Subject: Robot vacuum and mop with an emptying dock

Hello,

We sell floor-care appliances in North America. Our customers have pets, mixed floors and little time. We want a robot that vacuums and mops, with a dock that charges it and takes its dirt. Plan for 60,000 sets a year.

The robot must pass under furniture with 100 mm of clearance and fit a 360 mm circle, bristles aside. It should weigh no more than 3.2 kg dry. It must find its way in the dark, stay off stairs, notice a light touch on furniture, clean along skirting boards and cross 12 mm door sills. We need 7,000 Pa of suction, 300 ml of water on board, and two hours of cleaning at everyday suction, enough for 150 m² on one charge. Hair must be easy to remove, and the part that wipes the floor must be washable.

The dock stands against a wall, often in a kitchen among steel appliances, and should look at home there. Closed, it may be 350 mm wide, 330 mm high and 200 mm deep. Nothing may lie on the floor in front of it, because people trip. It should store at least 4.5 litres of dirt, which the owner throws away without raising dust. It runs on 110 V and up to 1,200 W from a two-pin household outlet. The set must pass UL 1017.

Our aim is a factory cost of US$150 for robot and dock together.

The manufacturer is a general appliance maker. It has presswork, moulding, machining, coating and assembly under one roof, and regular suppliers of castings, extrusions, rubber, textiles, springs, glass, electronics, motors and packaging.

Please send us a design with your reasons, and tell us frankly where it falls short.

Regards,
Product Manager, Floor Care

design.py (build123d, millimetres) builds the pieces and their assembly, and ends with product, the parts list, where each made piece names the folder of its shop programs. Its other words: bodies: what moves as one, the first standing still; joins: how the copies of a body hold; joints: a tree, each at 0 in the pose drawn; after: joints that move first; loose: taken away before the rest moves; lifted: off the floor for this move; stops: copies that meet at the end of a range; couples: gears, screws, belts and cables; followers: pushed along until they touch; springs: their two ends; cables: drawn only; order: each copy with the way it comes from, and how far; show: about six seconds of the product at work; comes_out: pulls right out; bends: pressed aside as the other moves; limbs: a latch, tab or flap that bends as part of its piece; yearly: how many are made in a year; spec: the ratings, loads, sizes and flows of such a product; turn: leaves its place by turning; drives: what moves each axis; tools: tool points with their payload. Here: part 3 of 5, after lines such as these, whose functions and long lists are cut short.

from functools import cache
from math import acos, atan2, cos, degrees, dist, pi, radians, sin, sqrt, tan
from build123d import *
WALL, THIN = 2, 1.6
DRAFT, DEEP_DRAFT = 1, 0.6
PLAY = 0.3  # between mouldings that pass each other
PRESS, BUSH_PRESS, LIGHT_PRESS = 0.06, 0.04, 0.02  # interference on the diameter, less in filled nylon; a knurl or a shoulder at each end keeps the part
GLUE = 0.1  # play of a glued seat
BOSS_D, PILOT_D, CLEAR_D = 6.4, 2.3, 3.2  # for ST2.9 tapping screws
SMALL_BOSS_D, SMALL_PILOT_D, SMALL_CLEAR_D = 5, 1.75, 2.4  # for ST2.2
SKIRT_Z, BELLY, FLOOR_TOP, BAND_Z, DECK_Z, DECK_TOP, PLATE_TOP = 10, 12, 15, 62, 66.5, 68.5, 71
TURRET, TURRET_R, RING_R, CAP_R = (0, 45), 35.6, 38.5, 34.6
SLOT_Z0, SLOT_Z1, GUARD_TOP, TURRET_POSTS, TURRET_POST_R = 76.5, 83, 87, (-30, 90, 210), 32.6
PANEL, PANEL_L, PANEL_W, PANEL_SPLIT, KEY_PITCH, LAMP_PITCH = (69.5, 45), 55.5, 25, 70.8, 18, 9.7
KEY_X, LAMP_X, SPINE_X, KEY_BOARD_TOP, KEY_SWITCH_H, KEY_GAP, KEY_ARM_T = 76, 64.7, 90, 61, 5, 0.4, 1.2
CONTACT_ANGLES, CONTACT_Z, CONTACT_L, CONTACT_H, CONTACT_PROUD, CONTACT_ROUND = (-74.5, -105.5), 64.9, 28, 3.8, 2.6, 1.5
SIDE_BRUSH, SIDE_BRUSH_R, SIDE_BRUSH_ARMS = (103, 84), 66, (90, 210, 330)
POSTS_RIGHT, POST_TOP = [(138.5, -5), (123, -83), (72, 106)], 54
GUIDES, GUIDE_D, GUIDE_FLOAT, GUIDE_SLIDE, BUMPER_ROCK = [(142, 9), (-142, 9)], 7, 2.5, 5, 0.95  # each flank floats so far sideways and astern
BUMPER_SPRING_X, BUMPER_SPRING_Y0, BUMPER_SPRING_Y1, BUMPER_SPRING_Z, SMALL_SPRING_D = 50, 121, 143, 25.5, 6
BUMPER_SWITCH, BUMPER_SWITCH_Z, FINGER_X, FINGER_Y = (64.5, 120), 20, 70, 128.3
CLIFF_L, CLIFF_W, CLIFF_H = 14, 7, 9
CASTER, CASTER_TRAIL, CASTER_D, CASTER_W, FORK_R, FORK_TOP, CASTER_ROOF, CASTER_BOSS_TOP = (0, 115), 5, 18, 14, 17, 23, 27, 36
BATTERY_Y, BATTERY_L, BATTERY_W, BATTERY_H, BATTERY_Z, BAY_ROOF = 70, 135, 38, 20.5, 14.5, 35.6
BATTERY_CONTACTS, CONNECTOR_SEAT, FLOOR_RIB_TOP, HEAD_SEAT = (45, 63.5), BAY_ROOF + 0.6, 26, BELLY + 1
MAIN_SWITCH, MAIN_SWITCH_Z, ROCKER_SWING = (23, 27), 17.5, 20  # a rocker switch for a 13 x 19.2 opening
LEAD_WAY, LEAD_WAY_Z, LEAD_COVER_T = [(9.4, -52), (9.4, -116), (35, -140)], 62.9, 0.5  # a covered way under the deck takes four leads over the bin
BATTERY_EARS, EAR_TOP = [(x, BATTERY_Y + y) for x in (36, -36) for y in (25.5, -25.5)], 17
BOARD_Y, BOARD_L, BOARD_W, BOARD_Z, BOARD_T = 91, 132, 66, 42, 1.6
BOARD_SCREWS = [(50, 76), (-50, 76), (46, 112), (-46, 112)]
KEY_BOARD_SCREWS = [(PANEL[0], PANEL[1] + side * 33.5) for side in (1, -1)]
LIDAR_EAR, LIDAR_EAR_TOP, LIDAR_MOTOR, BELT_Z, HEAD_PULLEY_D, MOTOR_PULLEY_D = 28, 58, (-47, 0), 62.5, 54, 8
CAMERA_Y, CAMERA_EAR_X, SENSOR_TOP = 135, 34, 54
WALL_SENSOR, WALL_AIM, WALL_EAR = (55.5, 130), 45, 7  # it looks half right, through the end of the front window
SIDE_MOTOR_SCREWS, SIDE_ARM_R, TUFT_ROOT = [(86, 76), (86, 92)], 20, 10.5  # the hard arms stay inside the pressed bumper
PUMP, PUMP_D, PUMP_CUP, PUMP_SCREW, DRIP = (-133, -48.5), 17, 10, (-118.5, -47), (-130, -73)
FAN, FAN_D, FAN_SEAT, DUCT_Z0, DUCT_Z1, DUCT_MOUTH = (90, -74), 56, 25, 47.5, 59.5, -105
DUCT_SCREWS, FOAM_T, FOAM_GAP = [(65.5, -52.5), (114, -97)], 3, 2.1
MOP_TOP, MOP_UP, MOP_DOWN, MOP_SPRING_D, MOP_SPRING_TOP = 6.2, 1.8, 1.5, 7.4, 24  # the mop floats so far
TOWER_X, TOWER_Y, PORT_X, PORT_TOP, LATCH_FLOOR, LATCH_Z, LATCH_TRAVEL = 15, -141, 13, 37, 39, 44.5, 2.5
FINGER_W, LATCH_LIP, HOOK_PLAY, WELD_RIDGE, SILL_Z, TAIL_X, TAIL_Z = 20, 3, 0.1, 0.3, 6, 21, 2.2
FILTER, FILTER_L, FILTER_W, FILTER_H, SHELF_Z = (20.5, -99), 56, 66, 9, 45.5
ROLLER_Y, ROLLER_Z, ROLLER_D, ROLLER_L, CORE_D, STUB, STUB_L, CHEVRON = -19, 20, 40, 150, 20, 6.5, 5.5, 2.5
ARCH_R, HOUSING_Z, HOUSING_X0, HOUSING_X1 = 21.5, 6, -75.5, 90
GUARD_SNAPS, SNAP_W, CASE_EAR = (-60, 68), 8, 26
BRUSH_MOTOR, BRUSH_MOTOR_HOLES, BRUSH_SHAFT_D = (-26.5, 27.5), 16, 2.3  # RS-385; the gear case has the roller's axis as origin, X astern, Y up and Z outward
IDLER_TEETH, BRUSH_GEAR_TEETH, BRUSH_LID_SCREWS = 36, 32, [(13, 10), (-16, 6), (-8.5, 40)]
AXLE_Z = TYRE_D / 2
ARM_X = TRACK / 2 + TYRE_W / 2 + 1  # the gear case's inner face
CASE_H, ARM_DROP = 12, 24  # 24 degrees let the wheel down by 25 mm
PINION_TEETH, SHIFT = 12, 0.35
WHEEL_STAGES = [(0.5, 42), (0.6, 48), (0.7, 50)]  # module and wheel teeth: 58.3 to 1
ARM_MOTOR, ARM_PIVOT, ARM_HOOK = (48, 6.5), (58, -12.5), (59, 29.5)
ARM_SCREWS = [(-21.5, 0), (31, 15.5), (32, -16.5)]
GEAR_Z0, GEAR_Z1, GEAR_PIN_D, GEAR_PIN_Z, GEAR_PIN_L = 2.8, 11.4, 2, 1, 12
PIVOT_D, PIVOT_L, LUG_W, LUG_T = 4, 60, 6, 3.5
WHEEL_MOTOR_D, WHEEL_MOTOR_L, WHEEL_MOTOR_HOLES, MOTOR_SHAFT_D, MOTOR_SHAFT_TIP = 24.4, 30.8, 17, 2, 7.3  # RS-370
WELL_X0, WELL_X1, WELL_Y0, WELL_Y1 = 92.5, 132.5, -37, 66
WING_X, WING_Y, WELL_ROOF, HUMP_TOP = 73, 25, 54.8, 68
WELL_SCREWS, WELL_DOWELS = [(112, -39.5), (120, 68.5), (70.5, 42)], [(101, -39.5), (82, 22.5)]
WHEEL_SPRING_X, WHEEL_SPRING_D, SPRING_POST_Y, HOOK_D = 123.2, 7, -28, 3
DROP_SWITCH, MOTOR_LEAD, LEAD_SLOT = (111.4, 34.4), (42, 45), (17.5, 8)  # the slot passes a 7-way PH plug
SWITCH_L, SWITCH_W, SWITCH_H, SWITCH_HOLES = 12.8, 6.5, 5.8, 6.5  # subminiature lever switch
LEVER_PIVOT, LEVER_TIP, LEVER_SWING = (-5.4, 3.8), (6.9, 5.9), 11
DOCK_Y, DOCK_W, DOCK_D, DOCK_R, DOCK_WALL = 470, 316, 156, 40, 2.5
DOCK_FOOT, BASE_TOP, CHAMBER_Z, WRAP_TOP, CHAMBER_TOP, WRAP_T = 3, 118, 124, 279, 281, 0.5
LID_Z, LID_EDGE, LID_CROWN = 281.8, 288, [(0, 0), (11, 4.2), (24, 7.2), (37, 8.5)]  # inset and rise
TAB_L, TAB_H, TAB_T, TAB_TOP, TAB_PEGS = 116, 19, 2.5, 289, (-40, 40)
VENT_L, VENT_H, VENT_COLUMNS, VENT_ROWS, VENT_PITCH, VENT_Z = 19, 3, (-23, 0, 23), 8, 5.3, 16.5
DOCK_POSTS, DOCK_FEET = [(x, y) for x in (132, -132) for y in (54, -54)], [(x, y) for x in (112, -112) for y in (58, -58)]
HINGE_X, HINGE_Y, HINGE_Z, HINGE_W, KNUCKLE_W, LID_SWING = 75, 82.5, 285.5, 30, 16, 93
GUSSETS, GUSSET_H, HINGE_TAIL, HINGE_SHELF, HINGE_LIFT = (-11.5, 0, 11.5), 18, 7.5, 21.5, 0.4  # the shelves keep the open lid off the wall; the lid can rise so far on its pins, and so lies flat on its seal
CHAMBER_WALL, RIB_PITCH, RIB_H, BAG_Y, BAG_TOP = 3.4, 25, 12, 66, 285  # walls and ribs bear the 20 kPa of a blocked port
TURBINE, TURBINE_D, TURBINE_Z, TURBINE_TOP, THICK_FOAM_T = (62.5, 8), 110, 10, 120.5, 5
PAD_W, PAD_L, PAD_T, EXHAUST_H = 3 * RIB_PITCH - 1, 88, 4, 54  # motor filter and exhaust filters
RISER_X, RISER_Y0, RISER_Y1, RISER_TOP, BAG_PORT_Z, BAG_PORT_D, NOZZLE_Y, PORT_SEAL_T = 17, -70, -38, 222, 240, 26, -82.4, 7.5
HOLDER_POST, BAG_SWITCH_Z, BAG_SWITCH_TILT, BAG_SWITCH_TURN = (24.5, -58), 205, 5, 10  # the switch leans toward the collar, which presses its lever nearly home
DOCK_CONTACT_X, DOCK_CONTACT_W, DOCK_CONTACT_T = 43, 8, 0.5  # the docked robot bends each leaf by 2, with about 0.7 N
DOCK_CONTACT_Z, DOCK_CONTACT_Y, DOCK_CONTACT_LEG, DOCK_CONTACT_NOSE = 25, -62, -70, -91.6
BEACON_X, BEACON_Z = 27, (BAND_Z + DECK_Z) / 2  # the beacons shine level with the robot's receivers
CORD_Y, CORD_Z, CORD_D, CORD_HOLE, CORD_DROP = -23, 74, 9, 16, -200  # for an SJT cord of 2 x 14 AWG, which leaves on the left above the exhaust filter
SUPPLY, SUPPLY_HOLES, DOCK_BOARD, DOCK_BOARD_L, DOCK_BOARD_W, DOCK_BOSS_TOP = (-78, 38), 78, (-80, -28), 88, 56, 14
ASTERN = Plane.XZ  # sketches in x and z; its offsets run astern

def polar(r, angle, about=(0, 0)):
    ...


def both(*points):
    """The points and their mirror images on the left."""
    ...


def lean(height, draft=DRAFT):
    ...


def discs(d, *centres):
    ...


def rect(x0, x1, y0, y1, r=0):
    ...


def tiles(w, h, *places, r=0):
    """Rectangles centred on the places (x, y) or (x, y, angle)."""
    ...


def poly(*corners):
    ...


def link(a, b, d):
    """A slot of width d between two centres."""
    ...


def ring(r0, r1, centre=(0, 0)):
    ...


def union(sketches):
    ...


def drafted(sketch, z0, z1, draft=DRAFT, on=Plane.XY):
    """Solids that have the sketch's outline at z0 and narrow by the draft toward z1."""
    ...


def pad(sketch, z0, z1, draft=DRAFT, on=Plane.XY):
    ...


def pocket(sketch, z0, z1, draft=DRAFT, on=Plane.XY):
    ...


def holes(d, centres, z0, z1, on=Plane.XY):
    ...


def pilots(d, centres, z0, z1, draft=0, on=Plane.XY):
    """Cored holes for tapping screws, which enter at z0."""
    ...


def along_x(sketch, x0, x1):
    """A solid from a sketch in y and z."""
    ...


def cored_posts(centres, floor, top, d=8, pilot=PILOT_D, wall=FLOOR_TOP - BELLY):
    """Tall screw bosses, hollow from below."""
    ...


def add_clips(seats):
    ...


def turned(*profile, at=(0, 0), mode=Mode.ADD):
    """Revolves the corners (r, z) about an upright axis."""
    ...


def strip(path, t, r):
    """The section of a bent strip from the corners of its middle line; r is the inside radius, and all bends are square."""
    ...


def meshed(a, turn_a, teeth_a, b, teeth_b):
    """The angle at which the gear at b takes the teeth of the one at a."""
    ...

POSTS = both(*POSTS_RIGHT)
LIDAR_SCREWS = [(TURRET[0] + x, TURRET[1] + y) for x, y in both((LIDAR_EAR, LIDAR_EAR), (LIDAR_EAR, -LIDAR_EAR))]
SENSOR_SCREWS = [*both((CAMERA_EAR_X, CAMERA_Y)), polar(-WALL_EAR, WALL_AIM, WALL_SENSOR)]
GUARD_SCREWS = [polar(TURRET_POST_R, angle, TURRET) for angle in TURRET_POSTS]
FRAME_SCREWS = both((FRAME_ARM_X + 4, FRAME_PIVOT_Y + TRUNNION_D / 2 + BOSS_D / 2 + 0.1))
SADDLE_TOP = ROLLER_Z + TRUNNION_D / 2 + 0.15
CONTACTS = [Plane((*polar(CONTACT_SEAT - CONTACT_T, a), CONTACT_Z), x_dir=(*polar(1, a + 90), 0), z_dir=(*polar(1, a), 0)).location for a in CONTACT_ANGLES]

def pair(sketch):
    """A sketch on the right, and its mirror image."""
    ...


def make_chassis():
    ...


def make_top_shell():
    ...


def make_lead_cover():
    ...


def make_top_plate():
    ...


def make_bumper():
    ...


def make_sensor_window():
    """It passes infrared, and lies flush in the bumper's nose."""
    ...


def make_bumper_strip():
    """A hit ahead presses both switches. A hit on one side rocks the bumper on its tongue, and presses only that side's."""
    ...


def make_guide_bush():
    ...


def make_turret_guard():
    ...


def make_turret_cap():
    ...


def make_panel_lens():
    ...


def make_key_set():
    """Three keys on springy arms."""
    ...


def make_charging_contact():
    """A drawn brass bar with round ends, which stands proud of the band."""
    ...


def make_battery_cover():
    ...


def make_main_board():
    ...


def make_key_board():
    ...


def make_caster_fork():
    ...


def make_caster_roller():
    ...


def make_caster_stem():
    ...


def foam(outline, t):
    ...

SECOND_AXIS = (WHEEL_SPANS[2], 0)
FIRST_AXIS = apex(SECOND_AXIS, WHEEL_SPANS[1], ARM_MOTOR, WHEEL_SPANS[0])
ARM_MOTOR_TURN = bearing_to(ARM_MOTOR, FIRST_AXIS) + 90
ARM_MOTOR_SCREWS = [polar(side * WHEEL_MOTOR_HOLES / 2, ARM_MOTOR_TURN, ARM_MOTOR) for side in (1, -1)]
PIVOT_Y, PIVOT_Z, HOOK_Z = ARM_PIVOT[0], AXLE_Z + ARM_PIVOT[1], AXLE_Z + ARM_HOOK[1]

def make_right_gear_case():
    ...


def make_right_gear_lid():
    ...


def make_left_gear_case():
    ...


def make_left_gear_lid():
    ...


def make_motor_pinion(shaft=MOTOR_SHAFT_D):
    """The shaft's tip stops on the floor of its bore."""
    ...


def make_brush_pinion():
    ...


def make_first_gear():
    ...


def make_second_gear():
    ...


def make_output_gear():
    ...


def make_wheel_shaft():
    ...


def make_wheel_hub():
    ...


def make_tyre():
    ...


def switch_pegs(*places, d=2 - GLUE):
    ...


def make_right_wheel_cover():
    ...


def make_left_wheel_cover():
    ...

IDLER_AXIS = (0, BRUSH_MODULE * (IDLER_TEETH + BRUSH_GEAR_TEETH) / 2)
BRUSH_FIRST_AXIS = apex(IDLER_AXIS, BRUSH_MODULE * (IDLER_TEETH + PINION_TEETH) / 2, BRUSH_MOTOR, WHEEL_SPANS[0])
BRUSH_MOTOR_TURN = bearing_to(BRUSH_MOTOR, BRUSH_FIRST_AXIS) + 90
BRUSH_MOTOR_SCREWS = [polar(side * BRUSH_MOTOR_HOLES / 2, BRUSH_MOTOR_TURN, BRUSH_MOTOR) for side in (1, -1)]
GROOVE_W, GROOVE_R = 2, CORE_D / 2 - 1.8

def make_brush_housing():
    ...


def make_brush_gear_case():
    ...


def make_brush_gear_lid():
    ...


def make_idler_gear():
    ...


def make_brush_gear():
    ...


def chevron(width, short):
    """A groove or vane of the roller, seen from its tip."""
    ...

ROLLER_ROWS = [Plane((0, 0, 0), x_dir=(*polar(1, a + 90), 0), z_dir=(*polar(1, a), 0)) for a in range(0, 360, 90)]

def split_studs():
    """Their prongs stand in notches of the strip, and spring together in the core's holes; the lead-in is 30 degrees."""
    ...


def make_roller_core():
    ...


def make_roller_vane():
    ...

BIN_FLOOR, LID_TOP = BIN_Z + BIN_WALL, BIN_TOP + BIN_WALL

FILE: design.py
# ---- Dock
BASE_FLOOR, CHAMBER_FLOOR = DOCK_FOOT + DOCK_WALL, CHAMBER_Z + DOCK_WALL
DOCK_FRONT = -DOCK_D / 2
DOCK_CONTACT_SCREWS = both((DOCK_CONTACT_X, DOCK_CONTACT_Y))
SUPPLY_SCREWS = [(SUPPLY[0] + side * SUPPLY_HOLES / 2, SUPPLY[1]) for side in (1, -1)]
DOCK_BOARD_HOLES = [(i * (DOCK_BOARD_L / 2 - 4), k * (DOCK_BOARD_W / 2 - 4)) for i in (1, -1) for k in (1, -1)]
DOCK_BOARD_SCREWS = [(DOCK_BOARD[0] + x, DOCK_BOARD[1] + y) for x, y in DOCK_BOARD_HOLES]
COLLAR_X, COLLAR_Z0, COLLAR_Z1, COLLAR_T = 28, BAG_PORT_Z - 30, BAG_PORT_Z + 32, 2
HOLDER_SCREWS, HOLDER_Z, HOLDER_FLANGE = both(HOLDER_POST), RISER_TOP + FOAM_GAP, 2.3
CLAWS = both((COLLAR_X, BAG_PORT_Z + 16), (COLLAR_X, COLLAR_Z0 + 6.5))

BAG_SWITCH_SEAT = Pos(0, BAG_SWITCH_Z) * Pos(*LEVER_PIVOT) * Rot(0, 0, BAG_SWITCH_TILT) * Pos(*LEVER_PIVOT).inverse()  # in x and z
HOLDER_CLIPS = [(Pos(0, RISER_Y1 + WALL) * ASTERN.location * BAG_SWITCH_SEAT * Rot(180, 0, 0), SWITCH_L, SWITCH_H, WALL)]
PAD_Z, WRAP_NOTCH = CHAMBER_FLOOR + PAD_T, 2 * GUSSETS[-1] + 3.6


def dock_outline(inset):
    return tiles(DOCK_W - 2 * inset, DOCK_D - 2 * inset, r=DOCK_R - inset)


def nozzle_section(grow):
    return rect(-PORT_X - grow, PORT_X + grow, BIN_FLOOR - grow, PORT_TOP + grow, 2 + grow)


def base_room():
    return drafted(dock_outline(DOCK_WALL), CHAMBER_Z, BASE_FLOOR, DEEP_DRAFT)[0]


def base_openings():
    """The openings in the base's walls, by the side that they face."""
    vents = tiles(VENT_L, VENT_H, *[(y, VENT_Z + row * VENT_PITCH) for y in VENT_COLUMNS for row in range(VENT_ROWS)])
    front = nozzle_section(3.4) + tiles(DOCK_CONTACT_W + 2, 11, *both((DOCK_CONTACT_X, CONTACT_Z)), r=1) + discs(5 + GLUE, *both((BEACON_X, BEACON_Z)))
    return {"+X": drafted(vents, DOCK_W / 2 + 20, DOCK_W / 2 - 4.2, 0, Plane.YZ), "-X": drafted(vents + discs(CORD_HOLE, (CORD_Y, CORD_Z)), -DOCK_W / 2 - 20, -DOCK_W / 2 + 4.2, 0, Plane.YZ),
            "-Y": drafted(front, DOCK_D / 2 + 20, DOCK_D / 2 - 4.2, 0, ASTERN)}


def make_dock_base():
    with BuildPart() as base:
        pad(dock_outline(0), BASE_TOP, DOCK_FOOT, DEEP_DRAFT)
        chamfer(base.edges().group_by(Axis.Z)[0], 1)
        pad(dock_outline(WRAP_T + 0.05), BASE_TOP, CHAMBER_Z, DEEP_DRAFT)  # the wrap stands round this lip
        add(base_room(), mode=Mode.SUBTRACT)
        add([opening for side in base_openings().values() for opening in side], mode=Mode.SUBTRACT)

        # Inside
        pad(discs(13, *DOCK_POSTS), BASE_FLOOR, CHAMBER_Z - 10, DEEP_DRAFT)
        pad(discs(7, *DOCK_POSTS), CHAMBER_Z - 10, CHAMBER_Z)
        pocket(discs(9.4, *DOCK_POSTS), DOCK_FOOT, CHAMBER_Z - 12, DEEP_DRAFT)
        pilots(PILOT_D, DOCK_POSTS, CHAMBER_Z, CHAMBER_Z - 12)
        cored_posts(DOCK_CONTACT_SCREWS, BASE_FLOOR, DOCK_CONTACT_Z, wall=DOCK_WALL)
        pad(discs(BOSS_D, *SUPPLY_SCREWS, *DOCK_BOARD_SCREWS), BASE_FLOOR, DOCK_BOSS_TOP)
        pilots(PILOT_D, SUPPLY_SCREWS + DOCK_BOARD_SCREWS, DOCK_BOSS_TOP, BASE_FLOOR - 0.4)
        pad(tiles(6, 2.4, *both(*[(DOCK_W / 2 - 11.3, y) for y in (24, 0, -24)])), BASE_FLOOR, EXHAUST_H, DEEP_DRAFT)  # the exhaust filters slide down behind these
        pad(ring(20, 22.2, TURBINE), BASE_FLOOR, BASE_FLOOR + 14)
        pad(tiles(WALL, 14, *both((RISER_X + 1.2, RISER_Y0 + 14))), BASE_FLOOR, BASE_FLOOR + 12)
    return base.part


def riser_plan(grow):
    return rect(-RISER_X - grow, RISER_X + grow, RISER_Y0 - WALL - grow, RISER_Y1 + grow)


def make_bag_chamber():
    inset, shelf = WRAP_T + 0.05, HINGE_Y + HINGE_SHELF
    gusset = poly((DOCK_D / 2 - 1.5, WRAP_TOP), (shelf - 0.5, WRAP_TOP), (DOCK_D / 2 - 1.5, WRAP_TOP - GUSSET_H))  # under the hinges' shelves
    with BuildPart() as chamber:
        pad(dock_outline(inset), WRAP_TOP, CHAMBER_Z, 0.55)
        pad(dock_outline(0) + pair(rect(HINGE_X - HINGE_W / 2 - 1, HINGE_X + HINGE_W / 2 + 1, 60, shelf, 1)), WRAP_TOP, CHAMBER_TOP, 0)
        pocket(dock_outline(inset + CHAMBER_WALL), CHAMBER_TOP, CHAMBER_FLOOR, 0.55)
        cheeks = discs(7, (HINGE_Y, HINGE_Z)) + rect(HINGE_Y - 3.5, HINGE_Y + 3.5, CHAMBER_TOP, HINGE_Z)
        for x in (HINGE_X, -HINGE_X):
            add([along_x(gusset, x - HINGE_W, x + HINGE_W) & rib for rib in drafted(tiles(2.6, 46, *[(x + u, HINGE_Y) for u in GUSSETS]), WRAP_TOP, WRAP_TOP - 2 * GUSSET_H, DEEP_DRAFT)])
            for side in (1, -1):
                pad(cheeks - discs(3 - PRESS, (HINGE_Y, HINGE_Z)), x + side * (KNUCKLE_W / 2 + PLAY), x + side * HINGE_W / 2, 0, Plane.YZ)
        ribs = tiles(THIN, DOCK_D - 8, *[(k * RIB_PITCH, 0) for k in range(-5, 6)]) - rect(-RISER_X, RISER_X, RISER_Y1 + 3, -DOCK_D)
        pad(ribs, CHAMBER_FLOOR, CHAMBER_FLOOR + RIB_H, DEEP_DRAFT)  # air passes between them under the bag
        pad(tiles(PAD_W + 1, THIN, *[(TURBINE[0], TURBINE[1] + side * (PAD_L + 1) / 2) for side in (1, -1)]), CHAMBER_FLOOR, PAD_Z + PAD_T, DEEP_DRAFT)
        pocket(tiles(2 * RIB_PITCH, PAD_L + 0.4, TURBINE), CHAMBER_FLOOR + RIB_H, PAD_Z + PAD_T, DEEP_DRAFT)
        pocket(tiles(2 * RIB_PITCH, PAD_L - 0.8, TURBINE), PAD_Z + PAD_T, PAD_Z, 0)  # the motor filter's bed
        cored_posts(HOLDER_SCREWS, CHAMBER_FLOOR, HOLDER_Z, 9, wall=DOCK_WALL)
        slots = tiles(4, 24, *[(TURBINE[0] + x, TURBINE[1] + y) for x in (-18, -7, 0, 7, 18) for y in (13.5, -13.5)])
        pocket(slots & discs(50, TURBINE), CHAMBER_FLOOR, CHAMBER_Z, 0)  # too narrow for a finger
        pocket(riser_plan(0.2) + tiles(8, 4, (0, RISER_Y1)), CHAMBER_FLOOR, CHAMBER_Z, 0)  # with a notch for the bag switch's lead
        holes(CLEAR_D, DOCK_POSTS, CHAMBER_Z, CHAMBER_FLOOR)
    return chamber.part


def wrap_path():
    x, y = (DOCK_W - WRAP_T) / 2, (DOCK_D - WRAP_T) / 2
    return [(-0.25, y), (-x, y), (-x, -y), (x, -y), (x, y), (0.25, y)]


def make_dock_wrap():
    with BuildPart() as wrap:
        extrude(strip(wrap_path(), WRAP_T, DOCK_R - WRAP_T), WRAP_TOP - BASE_TOP, (0, 0, 1))
        pocket(tiles(WRAP_NOTCH, 10, *both((HINGE_X, DOCK_D / 2))), WRAP_TOP - BASE_TOP, WRAP_TOP - BASE_TOP - GUSSET_H, 0)  # for the gussets
    return wrap.part


def make_dock_lid():
    skirt = WRAP_T + DOCK_WALL
    draw = lean(LID_EDGE - LID_Z)
    tail = polar(HINGE_TAIL, LID_SWING - degrees(pi / 2 - acos((HINGE_Z - CHAMBER_TOP) / HINGE_TAIL)), (HINGE_Y, HINGE_Z))  # comes down on the chamber's shelf
    with BuildPart() as lid:
        pad(dock_outline(0), LID_Z, LID_EDGE)
        loft([Pos(0, 0, LID_EDGE + rise) * dock_outline(draw + inset) for inset, rise in LID_CROWN])
        pocket(dock_outline(skirt), LID_Z, LID_EDGE - 1.4)
        loft([Pos(0, 0, LID_EDGE - (2.3 if inset else 1.4) + rise) * dock_outline(inset or skirt + lean(LID_EDGE - 1.4 - LID_Z)) for inset, rise in LID_CROWN], mode=Mode.SUBTRACT)
        # Ribs, whose feet prop the chamber's rim against the vacuum
        rim, foot = DOCK_D / 2 - WRAP_T - CHAMBER_WALL - 0.45, CHAMBER_TOP - 3
        half = [(BAG_Y + 2.3, BAG_TOP + 0.3), (BAG_Y + 2.6, foot), (rim - 0.15, foot), (rim, LID_Z), (DOCK_D / 2 - 2, LID_Z), (DOCK_D / 2 - 2, LID_EDGE - 0.4),
                *((DOCK_D / 2 - inset, LID_EDGE + rise - 1.1) for inset, rise in LID_CROWN[1:])]
        web = drafted(poly(*half, *((-y, z) for y, z in half[::-1])), -2, 2, 0, Plane.YZ)[0] & drafted(tiles(1.8, 170), LID_EDGE + 8, foot - 1, DEEP_DRAFT)[0]
        add([Pos(k * RIB_PITCH, 0) * web for k in range(-4, 5)])
        add([Pos(x + side * (KNUCKLE_W / 2 - 1), 0) * web for x in (HINGE_X, -HINGE_X) for side in (1, -1)])  # two more carry each knuckle
        # Knuckles
        knuckle = poly((DOCK_D / 2 - 2, LID_Z + 0.1), (HINGE_Y + 1.6, LID_Z + 0.1), (HINGE_Y + 3.4, HINGE_Z - 1), tail, (tail[0] - 2.5, tail[1] - 0.6), (DOCK_D / 2 - 2, LID_EDGE - 0.5))
        for x in (HINGE_X, -HINGE_X):
            pad(knuckle - link((HINGE_Y, HINGE_Z), (HINGE_Y, HINGE_Z - HINGE_LIFT), 3.2), x - KNUCKLE_W / 2, x + KNUCKLE_W / 2, 0, Plane.YZ)
        holes(2.5, [(x, (LID_Z + LID_EDGE) / 2 - 0.6) for x in TAB_PEGS], DOCK_D / 2 + 1, DOCK_D / 2 - skirt - 0.3, ASTERN)
    return lid.part


def make_lid_tab():
    """Its origin lies in the middle of its back."""
    peg_y = (LID_Z + LID_EDGE) / 2 - 0.6 - TAB_TOP + TAB_H / 2
    with BuildPart() as tab:
        pad(tiles(TAB_L, TAB_H, r=4), 0, TAB_T)
        fillet(tab.edges().group_by(Axis.Z)[-1], 0.6)
        pad(tiles(TAB_L - 10, 4.4, (0, peg_y)), 0, -0.5, 0)
        pad(discs(2.4, *[(x, peg_y) for x in TAB_PEGS]), -0.5, -3.3)
    return tab.part


def riser_section(inset, top=RISER_TOP):
    return rect(-RISER_X + inset, RISER_X - inset, BASE_FLOOR + inset, 400, 6 - inset) & rect(-50, 50, 0, top)


def make_riser():
    """The channel that leads the dirt up to the bag. It is open at the top, so that a rod clears it."""
    with BuildPart() as riser:
        pad(riser_section(0), -RISER_Y0, -RISER_Y1, DEEP_DRAFT, ASTERN)
        pocket(riser_section(WALL, RISER_TOP + 5), -RISER_Y0, -RISER_Y1 + WALL, DEEP_DRAFT, ASTERN)
    return riser.part


def make_riser_cover():
    with BuildPart() as cover:
        pad(riser_section(0), -RISER_Y0, -RISER_Y0 + WALL, 0, ASTERN)
        pad(riser_section(WALL + 0.05, RISER_TOP - 1) - riser_section(WALL + 1.25), -RISER_Y0, -RISER_Y0 - 1.5, DRAFT, ASTERN)
        pad(nozzle_section(3), -RISER_Y0 + WALL, -NOZZLE_Y, DRAFT, ASTERN)
        pocket(nozzle_section(0.2), -RISER_Y0, -NOZZLE_Y, DRAFT, ASTERN)
    return cover.part


def holder_windows():
    return tiles(4, 12, *[(x * (1 - 1.7 / COLLAR_X), z) for x, z in CLAWS])


def elbow_side(grow):
    """The elbow's room, seen along x."""
    top, front = BAG_PORT_Z + BAG_PORT_D / 2 + 2 + grow, RISER_Y0 - grow
    return along_x(poly((front - 1, 0), (front - 1, top - 15), (front + 14, top), (0, top + 1), (0, 0)), -50, 50)


def elbow_room():
    return drafted(rect(WALL - RISER_X, RISER_X - WALL, RISER_Y0, RISER_Y1 - 1.2), HOLDER_Z, COLLAR_Z1, DEEP_DRAFT)[0] & elbow_side(0)


def make_collar_holder():
    """A clear elbow, screwed down on the riser; the bag's collar slides down between its back plate and four claws, onto the bag switch."""
    face, wall_x, front = -RISER_Y1 - WALL, COLLAR_X + PLAY, WALL - RISER_Y0
    gap, (ear_x, ear_y) = face - COLLAR_T - 0.2, HOLDER_POST
    half = [(ear_x + 5, RISER_Y1), (ear_x + 4.4, ear_y - 4.5), (RISER_X + 2.3, ear_y - 4.5), (RISER_X + 2, -front - 1)]
    flange = drafted(poly(*half, *((-x, y) for x, y in half[::-1])), HOLDER_Z, HOLDER_Z + 4, 0)[0]
    with BuildPart() as holder:
        pad(rect(-wall_x - WALL, wall_x + WALL, BAG_SWITCH_Z - 5, BAG_PORT_Z + 25, 2), -RISER_Y1, face, DRAFT, ASTERN)
        add(drafted(rect(-RISER_X - 0.3, RISER_X + 0.3, HOLDER_Z + 1, COLLAR_Z1), -RISER_Y1, front, DEEP_DRAFT, ASTERN)[0] & elbow_side(WALL))
        add(flange & drafted(rect(-40, 40, 0, HOLDER_Z + HOLDER_FLANGE + lean(RISER_Y1 - ear_y - 3, DEEP_DRAFT)), -RISER_Y1, front + 1, DEEP_DRAFT, ASTERN)[0])
        pad(pair(rect(wall_x, wall_x + THIN, COLLAR_Z0, BAG_PORT_Z + 23) + rect(12, 22, COLLAR_Z0 - THIN, COLLAR_Z0)), face, gap, DRAFT, ASTERN)
        pad(tiles(5, 11, *[(x * (wall_x - 1) / COLLAR_X, z) for x, z in CLAWS]), gap, gap - THIN, DRAFT, ASTERN)
        pad(BAG_SWITCH_SEAT * switch_pegs((0, 0)), face, face - SWITCH_H + 0.5, 0, ASTERN)
        add_clips(HOLDER_CLIPS)
        add(elbow_room(), mode=Mode.SUBTRACT)
        pocket(discs(BAG_PORT_D, (0, BAG_PORT_Z)), face, -RISER_Y1 + WALL, DRAFT, ASTERN)
        pocket(holder_windows(), -RISER_Y1, face, 0, ASTERN)
        holes(CLEAR_D, HOLDER_SCREWS, HOLDER_Z, HOLDER_Z + 4)
    return holder.part


def make_elbow_seal():
    return foam(rect(-RISER_X - 2, RISER_X + 2, RISER_Y0 - 3, RISER_Y1) - rect(WALL - RISER_X, RISER_X - WALL, RISER_Y0, RISER_Y1 - WALL), FOAM_T)


def make_motor_filter():
    return foam(tiles(PAD_W, PAD_L), PAD_T)


def make_port_seal():
    """A thin flared lip, which the robot bends with about 1 N. Its origin lies in the nozzle's end."""
    def mouth(inset):
        return Pos(0, 0, PORT_SEAL_T) * rect(inset - TAIL_X + 1.5, TAIL_X - 1.5 - inset, SILL_Z + 1.8 + inset, PORT_TOP + 3.6 - inset, 6 - inset)

    outside, inside = [nozzle_section(0.3), mouth(0)], [nozzle_section(-0.7), mouth(0.8)]
    with BuildPart() as seal:
        pad(nozzle_section(0.3), 0, -5, 0)  # squeezed into the nozzle
        loft(outside)
        loft(inside, mode=Mode.SUBTRACT)
        pocket(nozzle_section(-0.7), 0, -5, 0)
    return seal.part


def make_riser_seal():
    return foam(riser_plan(3.4) - riser_plan(-0.9), THICK_FOAM_T)


def make_turbine_seal():
    return foam(ring(26, 42), THICK_FOAM_T)


def make_exhaust_foam():
    return foam(tiles(72, EXHAUST_H, r=2), 6)


def make_turbine_cup():
    with BuildPart() as cup:
        turned((6, 0), (20.3, 0), (20.55, 14), (14.6, 14), (14.6, TURBINE_Z - BASE_FLOOR), (6, TURBINE_Z - BASE_FLOOR))
    return cup.part


def dock_contact_path():
    """The middle line in y and z, from the screw hole's foot to the tip."""
    t, leg = DOCK_CONTACT_T / 2, DOCK_CONTACT_LEG
    return [(DOCK_CONTACT_Y + 5, DOCK_CONTACT_Z + t), (leg, DOCK_CONTACT_Z + t), (leg, CONTACT_Z - 3.5), (DOCK_CONTACT_NOSE + t, CONTACT_Z - 3.5),
            (DOCK_CONTACT_NOSE + t, CONTACT_Z + 3.5), (DOCK_FRONT + 3, CONTACT_Z + 3.5)]


def make_dock_contact():
    with BuildPart() as contact:
        extrude(Plane.YZ * strip(dock_contact_path(), DOCK_CONTACT_T, 1), DOCK_CONTACT_W / 2, (1, 0, 0), both=True)
        holes(CLEAR_D, [(0, DOCK_CONTACT_Y)], DOCK_CONTACT_Z - 1, DOCK_CONTACT_Z + 1)
    return contact.part


def make_dock_board():
    with BuildPart() as board:
        pad(tiles(DOCK_BOARD_L, DOCK_BOARD_W, r=2), 0, BOARD_T, 0)
        holes(CLEAR_D, DOCK_BOARD_HOLES, 0, BOARD_T)
    return board.part


def rod(d, z0, z1, at=(0, 0)):
    pad(discs(d, at), z0, z1, 0)


def tube(bore, d, length):
    with BuildPart() as part:
        extrude(ring(bore / 2, d / 2), length)
    return part.part


def make_screw(d, length, tapping=True):
    """Pan head with a cross recess."""
    r = d / 2
    head, high = {2: (2, 1.6), 2.2: (2.1, 1.83), 2.5: (2.5, 2.1), 2.9: (2.75, 2.4), 3: (2.8, 2.4)}[d]
    tip = [(0.2 * r, -length), (r, 0.8 * d - length)] if tapping else [(0.76 * r, -length), (r, 0.12 * d - length)]
    with BuildPart() as screw:
        turned((0, -length), *tip, (r, 0), (head, 0), (head, 0.55 * high), (0.65 * head, high), (0, high))
        pocket(tiles(0.9 * d, 0.2 * d, (0, 0, 0), (0, 0, 90)), high, 0.5 * high, 0)
    return screw.part


def make_pin(d, length):
    with BuildPart() as pin:
        rod(d, 0, length)
        chamfer(pin.edges().filter_by(GeomType.CIRCLE), d / 10)
    return pin.part


def make_pivot_pin():
    """Its origin lies under its head."""
    with BuildPart() as pin:
        add(Pos(0, 0, -PIVOT_L) * make_pin(PIVOT_D, PIVOT_L + 1))
        rod(6, 0, 1)
    return pin.part


def make_clip():
    with BuildPart() as clip:
        extrude(ring(1.6, 3.5) - rect(0, 4, -1.35, 1.35), 0.6)
    return clip.part


def make_can_motor(d, length, boss, screws, thread, encoder=False, shaft=MOTOR_SHAFT_D):
    """A brushed motor's can, with the face that it is screwed by at z = 0."""
    with BuildPart() as motor:
        rod(d, 0, -length)
        chamfer(motor.edges().filter_by(GeomType.CIRCLE), 0.6)
        rod(boss, 0, 1.6)
        if encoder:
            rod(6.4, -length, -length - WALL)
            rod(d - 0.4, -length - WALL, -length - WALL - 1.2)  # Hall board
        else:
            pad(tiles(2.6, 0.6, (0, d / 2 - 3), (0, 3 - d / 2)), -length, -length - 3, 0)  # tags
        holes(d - 9, [(0, 0)], -4, 2 - length)
        holes(shaft + 0.06, [(0, 0)], 2, -length - 4)
        holes(thread, both((screws / 2, 0)), 0, -3.8)
    return motor.part


def make_armature(d, length, encoder=False, tip=MOTOR_SHAFT_TIP, shaft=MOTOR_SHAFT_D):
    with BuildPart() as rotor:
        rod(shaft, tip, -length - (6 if encoder else 0))
        rod(d - 9.6, -4.1, 2.1 - length)
        if encoder:
            rod(11, -length - 3.8, -length - 6)  # eight-pole magnet
    return rotor.part


def make_lidar_motor_rotor():
    top = BELT_Z - LIDAR_EAR_TOP + WALL
    with BuildPart() as rotor:
        add(make_armature(24.4, 12.3, tip=top + 2))
        turned((0, top - 1), (5, top - 1), (5, top - 0.1), (MOTOR_PULLEY_D / 2, top - 0.1), (MOTOR_PULLEY_D / 2, top + 1.6), (5, top + 1.6), (5, top + 2.5), (0, top + 2.5))
    return rotor.part


def make_lidar_base():
    ears = [(x - TURRET[0], y - TURRET[1]) for x, y in LIDAR_SCREWS]
    motor_screws = [(LIDAR_MOTOR[0], side * 8) for side in (1, -1)]
    with BuildPart() as base:
        rod(66, LIDAR_EAR_TOP - 4, BELT_Z - 1.5)
        pad(union([link((0, 0), at, 9) for at in ears]) + link((0, 0), LIDAR_MOTOR, 26), LIDAR_EAR_TOP - WALL, LIDAR_EAR_TOP, 0)
        rod(25, BELT_Z - 1.5, BELT_Z + 6)  # bearing and power coil
        holes(SMALL_CLEAR_D, ears + motor_screws, 50, 60)
        holes(10.4, [LIDAR_MOTOR], 50, 60)
    return base.part


def make_lidar_head():
    r, groove = HEAD_PULLEY_D / 2 + 1.5, HEAD_PULLEY_D / 2
    with BuildPart() as head:
        turned((12.55, BELT_Z - 1.2), (r, BELT_Z - 1.2), (r, BELT_Z - 0.1), (groove, BELT_Z - 0.1), (groove, BELT_Z + 1.6), (r, BELT_Z + 1.6),
               (r, SLOT_Z1 + 0.5), (r - 1, SLOT_Z1 + 1.5), (0, SLOT_Z1 + 1.5), (0, BELT_Z + 6.1), (12.55, BELT_Z + 6.1))
        holes(6, both((11, (SLOT_Z0 + SLOT_Z1) / 2)), -30, -21, ASTERN)  # laser and lens
    return head.part


def make_lidar_belt():
    def loop(grow):
        big, small = HEAD_PULLEY_D / 2 + grow, MOTOR_PULLEY_D / 2 + grow
        angle = 180 - degrees(acos((big - small) / -LIDAR_MOTOR[0]))
        runs = poly(polar(big, angle), polar(small, angle, LIDAR_MOTOR), LIDAR_MOTOR, polar(small, -angle, LIDAR_MOTOR), polar(big, -angle), (0, 0))
        return runs + discs(2 * big) + discs(2 * small, LIDAR_MOTOR)

    return foam(loop(1.5) - loop(0), 1.5)


def make_side_gearmotor():
    motor = (SIDE_MOTOR_SCREWS[0][0] + 1 - SIDE_BRUSH[0], 0)
    with BuildPart() as drive:
        pad(link(motor, (0, 0), 26), 0, 12, 0)
        rod(24.4, 12, 32, motor)
        rod(10, 0, -1.8)
        holes(7.3, [(0, 0)], -2, 4)
        holes(14, [(0, 0)], 4, 8)
        holes(3, [(x - SIDE_BRUSH[0], y - SIDE_BRUSH[1]) for x, y in SIDE_MOTOR_SCREWS], 0, 7.5)
    return drive.part


def make_side_shaft():
    with BuildPart() as shaft:
        rod(13.6, 4.1, 7.9)
        rod(7.2, -2.3, 4.1)
        pad(tiles(5, 5), -2.3, 7.5 - FLOOR_TOP, 0)
        holes(3, [(0, 0)], 7.5 - FLOOR_TOP, 1)
    return shaft.part


def make_tuft():
    with BuildPart() as tuft:
        loft([Plane.YZ.offset(r) * tiles(w, 2, (0, z)) for r, w, z in ((TUFT_ROOT, 5, 6.5), (SIDE_ARM_R + 0.5, 5, 6.5), (SIDE_BRUSH_R, 7, 1))], ruled=True)
    return tuft.part


def make_bristle_row():
    with BuildPart() as row:
        pad(chevron(GROOVE_W + PRESS, 2), GROOVE_R, CORE_D / 2 + 1, 0)
        roots = [(CHEVRON - 2 * CHEVRON * abs(v) / (ROLLER_L / 2 - 2), v) for v in range(-70, 71, 4)]
        pad(tiles(1.4, 3, *roots), CORE_D / 2 + 1, ROLLER_D / 2 - 0.4, 0)
        split_studs()
    return row.part


def make_blower():
    z0, z1, r = FAN_SEAT + FOAM_GAP, DUCT_Z0 - FOAM_GAP, FAN_D / 2
    with BuildPart() as blower:
        pad(discs(FAN_D) + rect(0, r + 7, r - 17, r), z0, z1, 0)
        rod(28, z0, z0 - 11)
        pocket(discs(FAN_D - 3) + rect(0, r + 8, r - 15.5, r - 1.5), z0 + 1.5, z1 - 1.5, 0)
        holes(27, [(0, 0)], z1 - 2, z1)
        holes(3.06, [(0, 0)], z0 - 9, z0 + 2)
    return blower.part


def impeller(d, eye, z0, z1, blades):
    rod(d, z0, z0 + 1)
    pad(union([Rot(0, 0, 360 * k / blades) * link((eye / 2, 0), polar(d / 2 - 1, 45), 1) for k in range(blades)]), z0 + 1, z1 - 1, 0)
    pad(ring(eye / 2, d / 2), z1 - 1, z1, 0)


def make_blower_impeller():
    z0 = FAN_SEAT + FOAM_GAP
    with BuildPart() as wheel:
        rod(3, z0 - 8.9, z0 + 6)
        impeller(FAN_D - 10, 26, z0 + 1.7, DUCT_Z0 - FOAM_GAP - 2.5, 9)
    return wheel.part


def make_turbine():
    with BuildPart() as motor:
        turned((0, TURBINE_Z), (15, TURBINE_Z), (15, 24), (38, 28), (38, 82), (TURBINE_D / 2, 84), (TURBINE_D / 2, TURBINE_TOP - 6), (TURBINE_D / 2 - 10, TURBINE_TOP),
               (19, TURBINE_TOP), (19, TURBINE_TOP - 2), (TURBINE_D / 2 - 11, TURBINE_TOP - 2), (TURBINE_D / 2 - 2, TURBINE_TOP - 7), (TURBINE_D / 2 - 2, 86),
               (26, 84), (26, 30), (4.03, 30), (4.03, TURBINE_Z + 3), (0, TURBINE_Z + 3))
        for plane in (Plane.YZ, ASTERN):
            pocket(tiles(22, 14, (0, 39), r=3), -40, 40, 0, plane)
    return motor.part


def make_turbine_rotor():
    with BuildPart() as rotor:
        rod(8, TURBINE_Z + 3.1, 104)
        rod(38, 30.1, 78)
        impeller(TURBINE_D - 16, 36, 100, TURBINE_TOP - 8, 9)
    return rotor.part


def make_switch():
    with BuildPart() as switch:
        pad(tiles(SWITCH_L, SWITCH_W) + tiles(0.9, 3, *[(x, -SWITCH_W / 2) for x in (-5, 0, 5)]) - switch_pegs((0, 0), d=2), 0, SWITCH_H, 0)
        for z0, z1 in ((0, 0.95), (SWITCH_H - 0.95, SWITCH_H)):  # the lever's bearings
            rod(1.8, z0, z1, LEVER_PIVOT)
    return switch.part


def make_switch_lever():
    with BuildPart() as lever:
        pad(link(LEVER_PIVOT, LEVER_TIP, 0.3) + discs(1, LEVER_PIVOT), 1, SWITCH_H - 1, 0)
    return lever.part


def make_main_switch():
    """Its origin lies under its bezel, in the panel's face."""
    with BuildPart() as switch:
        pad(tiles(15, 21, r=1), 0, -2, 0)
        pad(tiles(13, 19.2), 0, 11.5, 0)
        pad(tiles(4.8, 0.8, (0, 0), (0, 7)), 11.5, 18, 0)  # tags
        for side in (1, -1):  # spring wings
            pad(poly((side * 9.5, WALL + 0.05), (side * 10.2, WALL + 0.05), (side * 9.5, 9)), -2, 2, 0, Plane.YZ)
        pocket(tiles(10.2, 15.6), -2, 6, 0)
        holes(2.06, [(0, 0)], -6, 6, Plane.YZ)
    return switch.part


def make_main_rocker():
    """Drawn switched on."""
    with BuildPart() as rocker:
        pad(Rot(0, 0, ROCKER_SWING / 2) * poly((-6.6, -3.6), (0, -2.6), (6.6, -3.6), (6.6, 1.5), (-6.6, 1.5)), -5, 5, 0, Plane.YZ)
        pad(discs(2), -5.9, 5.9, 0, Plane.YZ)
    return rocker.part


def make_cliff_sensor():
    with BuildPart() as sensor:
        pad(tiles(CLIFF_L, CLIFF_W), 0, CLIFF_H, 0)
        holes(3.2, both((3, 0)), 0, 1.5)
    return sensor.part


def make_camera():
    with BuildPart() as camera:
        pad(tiles(58, 12, r=2), 0, -12, 0)
        pad(link(*both((CAMERA_EAR_X, 0)), 7) - discs(SMALL_CLEAR_D, *both((CAMERA_EAR_X, 0))), 0, -THIN, 0)
        pad(discs(9, (0, -6)) + discs(6, *both((22, -6))), -6, -10, 0, ASTERN)  # lens and two line lasers
    return camera.part


def make_wall_sensor():
    with BuildPart() as sensor:
        pad(tiles(CLIFF_L, CLIFF_W), 0, -9, 0)
        pad(link((0, 0), (0, -WALL_EAR), 6) - discs(SMALL_CLEAR_D, (0, -WALL_EAR)), 0, -THIN, 0)
        holes(3.2, both((3, -5)), -CLIFF_W / 2, -2, ASTERN)
    return sensor.part


def make_battery():
    with BuildPart() as pack:
        pad(tiles(BATTERY_W, BATTERY_H, (0, BATTERY_H / 2), r=9), -BATTERY_L / 2, BATTERY_L / 2, 0, Plane.YZ)
    return pack.part


def make_battery_contacts():
    """Its origin lies on its flange, in the panel's face."""
    panel = BAY_ROOF + WALL - CONNECTOR_SEAT + 0.15
    with BuildPart() as block:
        pad(tiles(17, 9, r=1), 0, -0.8, 0)
        pad(tiles(13.9, 5.9, r=1), 0, 4.6, 0)
        for side in (1, -1):  # spring wings
            pad(poly((side * 6.9, panel), (side * 7.5, panel), (side * 6.9, 4.4)), -1.5, 1.5, 0, ASTERN)
        pad(discs(1.6, (0, 0), *both((4, 0))), -0.8, BATTERY_Z + BATTERY_H - CONNECTOR_SEAT, 0)
    return block.part


def make_dock_receiver():
    with BuildPart() as receiver:
        pad(tiles(6, 5), 0, -4.2, 0)
        pad(discs(3, (0, -2.3)), 2.5, 5, 0, ASTERN)
    return receiver.part


def make_pump():
    ear = PUMP_SCREW[0] - PUMP[0], PUMP_SCREW[1] - PUMP[1]
    with BuildPart() as pump:
        rod(PUMP_D, 0, 29)
        pad(link((0, 0), ear, 7) - discs(SMALL_CLEAR_D, ear), PUMP_CUP, PUMP_CUP + THIN, 0)
        pad(discs(3, *both((4, 0))) - discs(1.4, *both((4, 0))), 29, 33, 0)
    return pump.part


def make_water_spigot():
    """An elbow, with its origin in the bulkhead's face."""
    with BuildPart() as spigot:
        pad(tiles(5.04, 5), 0, -2.3, 0, ASTERN)
        pad(tiles(8, 5), -2.3, -9, 0, ASTERN)
        pad(discs(3), 0, 8.5, 0, ASTERN)
        rod(3, 0, 8, (0, 6))
        holes(1.5, [(0, 0)], 8.5, -6.7, ASTERN)
        holes(1.5, [(0, 6)], 0, 8)
    return spigot.part


def make_filter():
    with BuildPart() as pleats:
        pad(tiles(FILTER_L - 0.1, FILTER_W - 0.1), 0, FILTER_H, 0)
        pocket(tiles(2, FILTER_W - 4, *[(4 * k, 0) for k in range(-6, 7)]), FILTER_H, 1, 0)
        pocket(tiles(1.2, FILTER_W - 4, *[(4 * k + 2, 0) for k in range(-6, 6)]), 0, FILTER_H - 1, 0)
        pad(tiles(20, 1, (0, 1 - FILTER_W / 2)), FILTER_H, FILTER_H + 10, 0)  # pull tab
    return pleats.part


def make_bag():
    front = RISER_Y1 + WALL + COLLAR_T + 6.5

    def outline(inset):
        return (dock_outline(6 + inset) & tiles(400, 2 * (BAG_Y - inset))) - rect(-COLLAR_X - 6 - inset, COLLAR_X + 6 + inset, -100, front + inset)

    with BuildPart() as bag:
        pad(outline(0), CHAMBER_FLOOR + RIB_H, BAG_TOP, 0)
        pocket(outline(0.8), CHAMBER_FLOOR + RIB_H + 0.8, BAG_TOP - 0.8, 0)
        pad(rect(-COLLAR_X, COLLAR_X, COLLAR_Z0, COLLAR_Z1, 3) - tiles(30, 5, (0, COLLAR_Z1 - 6), r=2), -RISER_Y1 - WALL - 0.1, -RISER_Y1 - WALL - 0.1 - COLLAR_T, 0, ASTERN)
        pad(discs(34, (0, BAG_PORT_Z)), -RISER_Y1 - WALL - 1, -front - 0.4, 0, ASTERN)
        pad(discs(BAG_PORT_D + 10, (0, BAG_PORT_Z)), -RISER_Y1 - WALL - 1, -RISER_Y1 - WALL + 0.3, 0, ASTERN)  # foam ring, pressed on the holder
        holes(BAG_PORT_D, [(0, BAG_PORT_Z)], -RISER_Y1, -front - 1, ASTERN)
        pad(rect(-15, 15, front + 0.2, front + 30), BAG_PORT_Z + 14.5, BAG_PORT_Z + 15.1, 0)  # the flap that shuts the port, drawn as the air lifts it
    return bag.part


def make_supply():
    with BuildPart() as supply:
        pad(tiles(66, 40, r=2), 0, 26, 0)
        pad(link(*both((SUPPLY_HOLES / 2, 0)), 9) - discs(CLEAR_D, *both((SUPPLY_HOLES / 2, 0))), 0, WALL, 0)
    return supply.part


def make_led():
    with BuildPart() as led:
        rod(5, 1, 8.6)
        fillet(led.edges().group_by(Axis.Z)[-1], 2.45)
        rod(5.8, 0, 1)
        pad(tiles(0.5, 0.5, *both((1.27, 0))), 0, -4, 0)
    return led.part


def make_cord_bushing():
    """Squeezed round the cord, it snaps into the wall and bears the cord's pull."""
    r = CORD_HOLE / 2
    with BuildPart() as bushing:
        turned((CORD_D / 2, -6), (r - 0.8, -6), (r - 0.1, -5), (r - 0.1, 0), (r + 1.5, 0), (r + 1.5, 2), (r - 0.5, 3), (r - 1.3, 12), (CORD_D / 2, 12))
        for side in (1, -1):  # spring wings
            pad(poly((side * (r - 0.5), -2.85), (side * (r + 0.5), -2.85), (side * (r - 0.5), -5)), -2, 2, 0, ASTERN)
    return bushing.part


def make_mains_plug():
    with BuildPart() as plug:
        pad(tiles(24, 26, r=4), 0, 15, 0)
        pad(tiles(1.5, 16, *both((6.35, 20))), 4.3, 10.7, 0)  # NEMA 1-15 blades
    return plug.part


def make_foot():
    with BuildPart() as foot:
        turned((0, 0), (5, 0), (4.2, -DOCK_FOOT), (0, -DOCK_FOOT))
    return foot.part


def make_disc(d, height):
    return foam(discs(d), height)


def make_lid_seal():
    return foam(dock_outline(0.3) - dock_outline(WRAP_T + DOCK_WALL), 1.2)


def make_bin_sensor():
    return foam(tiles(14, 9), 3)


# ---- Where the pieces sit
SIDES = {"right": 1, "left": -1}
UPWARD = Rot(180, 0, 0)
DOCK = Pos(0, DOCK_Y)
BRUSH_CASE = Plane((HOUSING_X0, ROLLER_Y, ROLLER_Z), x_dir=(0, -1, 0), z_dir=(-1, 0, 0)).location
ROLLER = Pos(0, ROLLER_Y, ROLLER_Z) * Plane.YZ.location
SECOND_TURN = meshed((0, 0), 0, WHEEL_STAGES[2][1], SECOND_AXIS, PINION_TEETH)
FIRST_TURN = meshed(SECOND_AXIS, SECOND_TURN, WHEEL_STAGES[1][1], FIRST_AXIS, PINION_TEETH)
PINION_TURN = meshed(FIRST_AXIS, FIRST_TURN, WHEEL_STAGES[0][1], ARM_MOTOR, PINION_TEETH)

IDLER_TURN = meshed((0, 0), 0, BRUSH_GEAR_TEETH, IDLER_AXIS, IDLER_TEETH)
BRUSH_FIRST_TURN = meshed(IDLER_AXIS, IDLER_TURN, IDLER_TEETH, BRUSH_FIRST_AXIS, PINION_TEETH)
BRUSH_PINION_TURN = meshed(BRUSH_FIRST_AXIS, BRUSH_FIRST_TURN, WHEEL_STAGES[0][1], BRUSH_MOTOR, PINION_TEETH)
WHEEL_SPRING_Y0, WHEEL_SPRING_Y1 = SPRING_POST_Y + (HOOK_D + 1) / 2, ARM_HOOK[0] - HOOK_D / 2
LIDAR_MOTOR_AT = (TURRET[0] + LIDAR_MOTOR[0], TURRET[1] + LIDAR_MOTOR[1], LIDAR_EAR_TOP - WALL)
CASTER_AXLE = (CASTER[0], CASTER[1] - CASTER_TRAIL, CASTER_D / 2)


def on_arm(side, at=(0, 0), turn=0, z=0):
    return Plane.YZ.location * Pos(at[0], AXLE_Z + at[1], side * (ARM_X + z)) * Rot(0, 0, turn) * Rot(90 - 90 * side, 0, 0)


def on_arms(at=(0, 0), turn=0, z=0):
    return [on_arm(side, at, turn, z) for side in SIDES.values()]


def on_brush_case(at=(0, 0), turn=0, z=0):
    return BRUSH_CASE * Pos(*at, z) * Rot(0, 0, turn)


def facing(point, way):
    return Plane(point, z_dir=way).location


def astern(y):
    return Pos(0, y) * ASTERN.location


def from_above(points, z, frame=Location()):
    return [frame * Pos(*p, z) for p in points]


def from_below(points, z):
    return [Pos(*p, z) * UPWARD for p in points]


SWITCHES = [Pos(side * x, y, z + SWITCH_H * (side < 0)) * Rot(0, 90 - 90 * side, 0) for x, y, z in ((*DROP_SWITCH, WELL_ROOF), (*BUMPER_SWITCH, BUMPER_SWITCH_Z)) for side in (1, -1)]
BAG_SWITCH = DOCK * astern(RISER_Y1 + WALL + SWITCH_H) * BAG_SWITCH_SEAT
BAG_LEVER = BAG_SWITCH * Pos(*LEVER_PIVOT) * Rot(0, 0, -BAG_SWITCH_TURN) * Pos(*LEVER_PIVOT).inverse()  # the bag's collar presses it
MOP_SPRING_Z = BELLY - MOP_UP
SCREWS = {  # by piece, and by what they hold
    "Screw": {"wheel covers": from_below(both(*WELL_SCREWS), HEAD_SEAT), "top shell": from_below(POSTS, POST_TOP - WALL), "battery cover": from_below(BATTERY_EARS, EAR_TOP - 1.8),
              "brush frame": from_above(FRAME_SCREWS, SADDLE_TOP + 0.8), "fan duct": from_above(DUCT_SCREWS, DUCT_Z0 + 1.8),
              "brush case": [on_brush_case(at, 0, WALL) for at in both((CASE_EAR, 0))],
              "chamber": from_above(DOCK_POSTS, CHAMBER_FLOOR, DOCK), "dock contacts": from_above(DOCK_CONTACT_SCREWS, DOCK_CONTACT_Z + DOCK_CONTACT_T, DOCK),
              "holder": from_above(HOLDER_SCREWS, HOLDER_Z + HOLDER_FLANGE, DOCK),
              "supply": from_above(SUPPLY_SCREWS, DOCK_BOSS_TOP + WALL, DOCK), "dock board": from_above(DOCK_BOARD_SCREWS, DOCK_BOSS_TOP + BOARD_T, DOCK)},
    "Small screw": {**{f"{name} lid": [on_arm(side, at, 0, CASE_H + 1.2) for at in ARM_SCREWS] for name, side in SIDES.items()},
                    "brush lid": [on_brush_case(at, 0, CASE_H + 1.2) for at in BRUSH_LID_SCREWS], "main board": from_above(BOARD_SCREWS, BOARD_Z + BOARD_T),
                    "key board": from_below(KEY_BOARD_SCREWS, KEY_BOARD_TOP - BOARD_T), "lidar": from_below(LIDAR_SCREWS, LIDAR_EAR_TOP - WALL),
                    "sensors": from_below(SENSOR_SCREWS, SENSOR_TOP - THIN), "bumper": from_below(GUIDES, BELLY - 1.2), "pump": from_above([PUMP_SCREW], FLOOR_TOP + PUMP_CUP + THIN)},
    "Turret screw": {"guard": from_below(GUARD_SCREWS, DECK_Z)},
    "Wheel motor screw": {f"{name} motor": [on_arm(side, at, 0, WALL) for at in ARM_MOTOR_SCREWS] for name, side in SIDES.items()},
    "Side drive screw": {"side drive": from_below(SIDE_MOTOR_SCREWS, HEAD_SEAT), "side brush": from_below([SIDE_BRUSH], 6)},
    "Brush motor screw": {"brush motor": [on_brush_case(at, 0, WALL) for at in BRUSH_MOTOR_SCREWS]},
    "Lidar motor screw": {"lidar motor": from_above([(LIDAR_MOTOR_AT[0], LIDAR_MOTOR_AT[1] + side * 8) for side in (1, -1)], LIDAR_EAR_TOP)},
}


def screw_places(piece):
    return [place for places in SCREWS[piece].values() for place in places]


def placed(piece, places):
    return [place * piece for place in places]


if __name__ == "__main__":
    first_gear, gear_pin = make_first_gear(), make_pin(GEAR_PIN_D, GEAR_PIN_L)
    assembly = Compound(children=[
        Location() * make_chassis(),  # Chassis-1
        Location() * make_top_shell(),  # Top shell-1
        Location() * make_top_plate(),  # Top plate-1
        Pos(0, 0, LEAD_WAY_Z - LEAD_COVER_T) * make_lead_cover(),  # Lead cover-1
        Location() * make_bumper(),  # Bumper-1
        Location() * make_sensor_window(),  # Sensor window-1
        Location() * make_bumper_strip(),  # Bumper strip-1
        *placed(make_guide_bush(), from_above(GUIDES, BELLY)),  # Guide bush
        *placed(tube(SMALL_SPRING_D - 0.8, SMALL_SPRING_D, BUMPER_SPRING_Y1 - BUMPER_SPRING_Y0), [facing(at, (0, 1, 0)) for at in both((BUMPER_SPRING_X, BUMPER_SPRING_Y0, BUMPER_SPRING_Z))]),  # Bumper spring
        Pos(*TURRET) * make_turret_guard(),  # Turret guard-1
        Pos(*TURRET) * make_turret_cap(),  # Turret cap-1
        Location() * make_panel_lens(),  # Panel lens-1
        Location() * make_key_set(),  # Key set-1
        Pos(*PANEL, KEY_BOARD_TOP - BOARD_T) * make_key_board(),  # Key board-1
        *placed(make_charging_contact(), CONTACTS),  # Charging contact
        Pos(0, BOARD_Y, BOARD_Z) * make_main_board(),  # Main board-1
        Pos(0, BATTERY_Y, BATTERY_Z) * make_battery(),  # Battery-1
        Pos(*BATTERY_CONTACTS, CONNECTOR_SEAT) * make_battery_contacts(),  # Battery contacts-1
        Location() * make_battery_cover(),  # Battery cover-1
        Pos(*MAIN_SWITCH, MAIN_SWITCH_Z) * make_main_switch(),  # Main switch-1
        Pos(*MAIN_SWITCH, MAIN_SWITCH_Z) * make_main_rocker(),  # Main switch rocker-1

        Location() * make_right_wheel_cover(),  # Right wheel cover-1
        Location() * make_left_wheel_cover(),  # Left wheel cover-1
        on_arm(1) * make_right_gear_case(),  # Right gear case-1
        on_arm(-1) * UPWARD * make_left_gear_case(),  # Left gear case-1
        on_arm(1) * make_right_gear_lid(),  # Right gear lid-1
        on_arm(-1) * UPWARD * make_left_gear_lid(),  # Left gear lid-1
        *placed(make_can_motor(WHEEL_MOTOR_D, WHEEL_MOTOR_L, 6.4, WHEEL_MOTOR_HOLES, 3, True), on_arms(ARM_MOTOR, ARM_MOTOR_TURN)),  # Wheel motor
        *placed(make_armature(WHEEL_MOTOR_D, WHEEL_MOTOR_L, True), on_arms(ARM_MOTOR)),  # Wheel motor rotor
        *placed(make_motor_pinion(), on_arms(ARM_MOTOR, PINION_TURN)),  # Motor pinion
        *placed(first_gear, [*on_arms(FIRST_AXIS, FIRST_TURN), on_brush_case(BRUSH_FIRST_AXIS, BRUSH_FIRST_TURN)]),  # First gear
        *placed(make_second_gear(), on_arms(SECOND_AXIS, SECOND_TURN)),  # Second gear
        *placed(make_output_gear(), on_arms()),  # Output gear
        *placed(gear_pin, [*on_arms(FIRST_AXIS, z=GEAR_PIN_Z), *on_arms(SECOND_AXIS, z=GEAR_PIN_Z), *(on_brush_case(at, z=GEAR_PIN_Z) for at in (BRUSH_FIRST_AXIS, IDLER_AXIS))]),  # Gear pin
        *placed(tube(5.05, 8, 8), on_arms(z=-5.4)),  # Inner bush
        *placed(tube(4.05, 7, 3), on_arms(z=10)),  # Outer bush
        *placed(make_wheel_shaft(), on_arms()),  # Wheel shaft
        *placed(make_wheel_hub(), on_arms()),  # Wheel hub
        *placed(make_tyre(), on_arms()),  # Tyre
        *placed(make_pivot_pin(), on_arms(ARM_PIVOT, z=WELL_X1 - ARM_X)),  # Pivot pin
        *placed(tube(WHEEL_SPRING_D - 1.4, WHEEL_SPRING_D, WHEEL_SPRING_Y1 - WHEEL_SPRING_Y0), [facing(at, (0, 1, 0)) for at in both((WHEEL_SPRING_X, WHEEL_SPRING_Y0, HOOK_Z))]),  # Wheel spring
        *placed(make_switch(), [*SWITCHES, BAG_SWITCH]),  # Switch
        *placed(make_switch_lever(), [*SWITCHES, BAG_LEVER]),  # Switch lever

        Pos(*CASTER) * make_caster_fork(),  # Caster fork-1
        Pos(*CASTER) * make_caster_stem(),  # Caster stem-1
        Pos(*CASTER, CASTER_BOSS_TOP + 0.12) * make_clip(),  # Caster clip-1
        facing(CASTER_AXLE, (1, 0, 0)) * make_caster_roller(),  # Caster roller-1
        facing(CASTER_AXLE, (1, 0, 0)) * Pos(0, 0, -10) * make_pin(3, 20),  # Caster pin-1

        Location() * make_brush_housing(),  # Brush housing-1
        BRUSH_CASE * make_brush_gear_case(),  # Brush gear case-1
        BRUSH_CASE * make_brush_gear_lid(),  # Brush gear lid-1
        on_brush_case(BRUSH_MOTOR, BRUSH_MOTOR_TURN) * make_can_motor(27.7, 37.8, 10, BRUSH_MOTOR_HOLES, 2.5, shaft=BRUSH_SHAFT_D),  # Brush motor-1
        on_brush_case(BRUSH_MOTOR) * make_armature(27.7, 37.8, shaft=BRUSH_SHAFT_D),  # Brush motor rotor-1
        on_brush_case(BRUSH_MOTOR, BRUSH_PINION_TURN) * make_brush_pinion(),  # Brush pinion-1
        on_brush_case(IDLER_AXIS, IDLER_TURN) * make_idler_gear(),  # Idler gear-1
        BRUSH_CASE * make_brush_gear(),  # Brush gear-1
        on_brush_case(z=1) * tube(12, 15, 5),  # Brush bush-1
        ROLLER * make_roller_core(),  # Roller core-1
        *placed(make_roller_vane(), [ROLLER * row.location for row in ROLLER_ROWS[::2]]),  # Roller vane
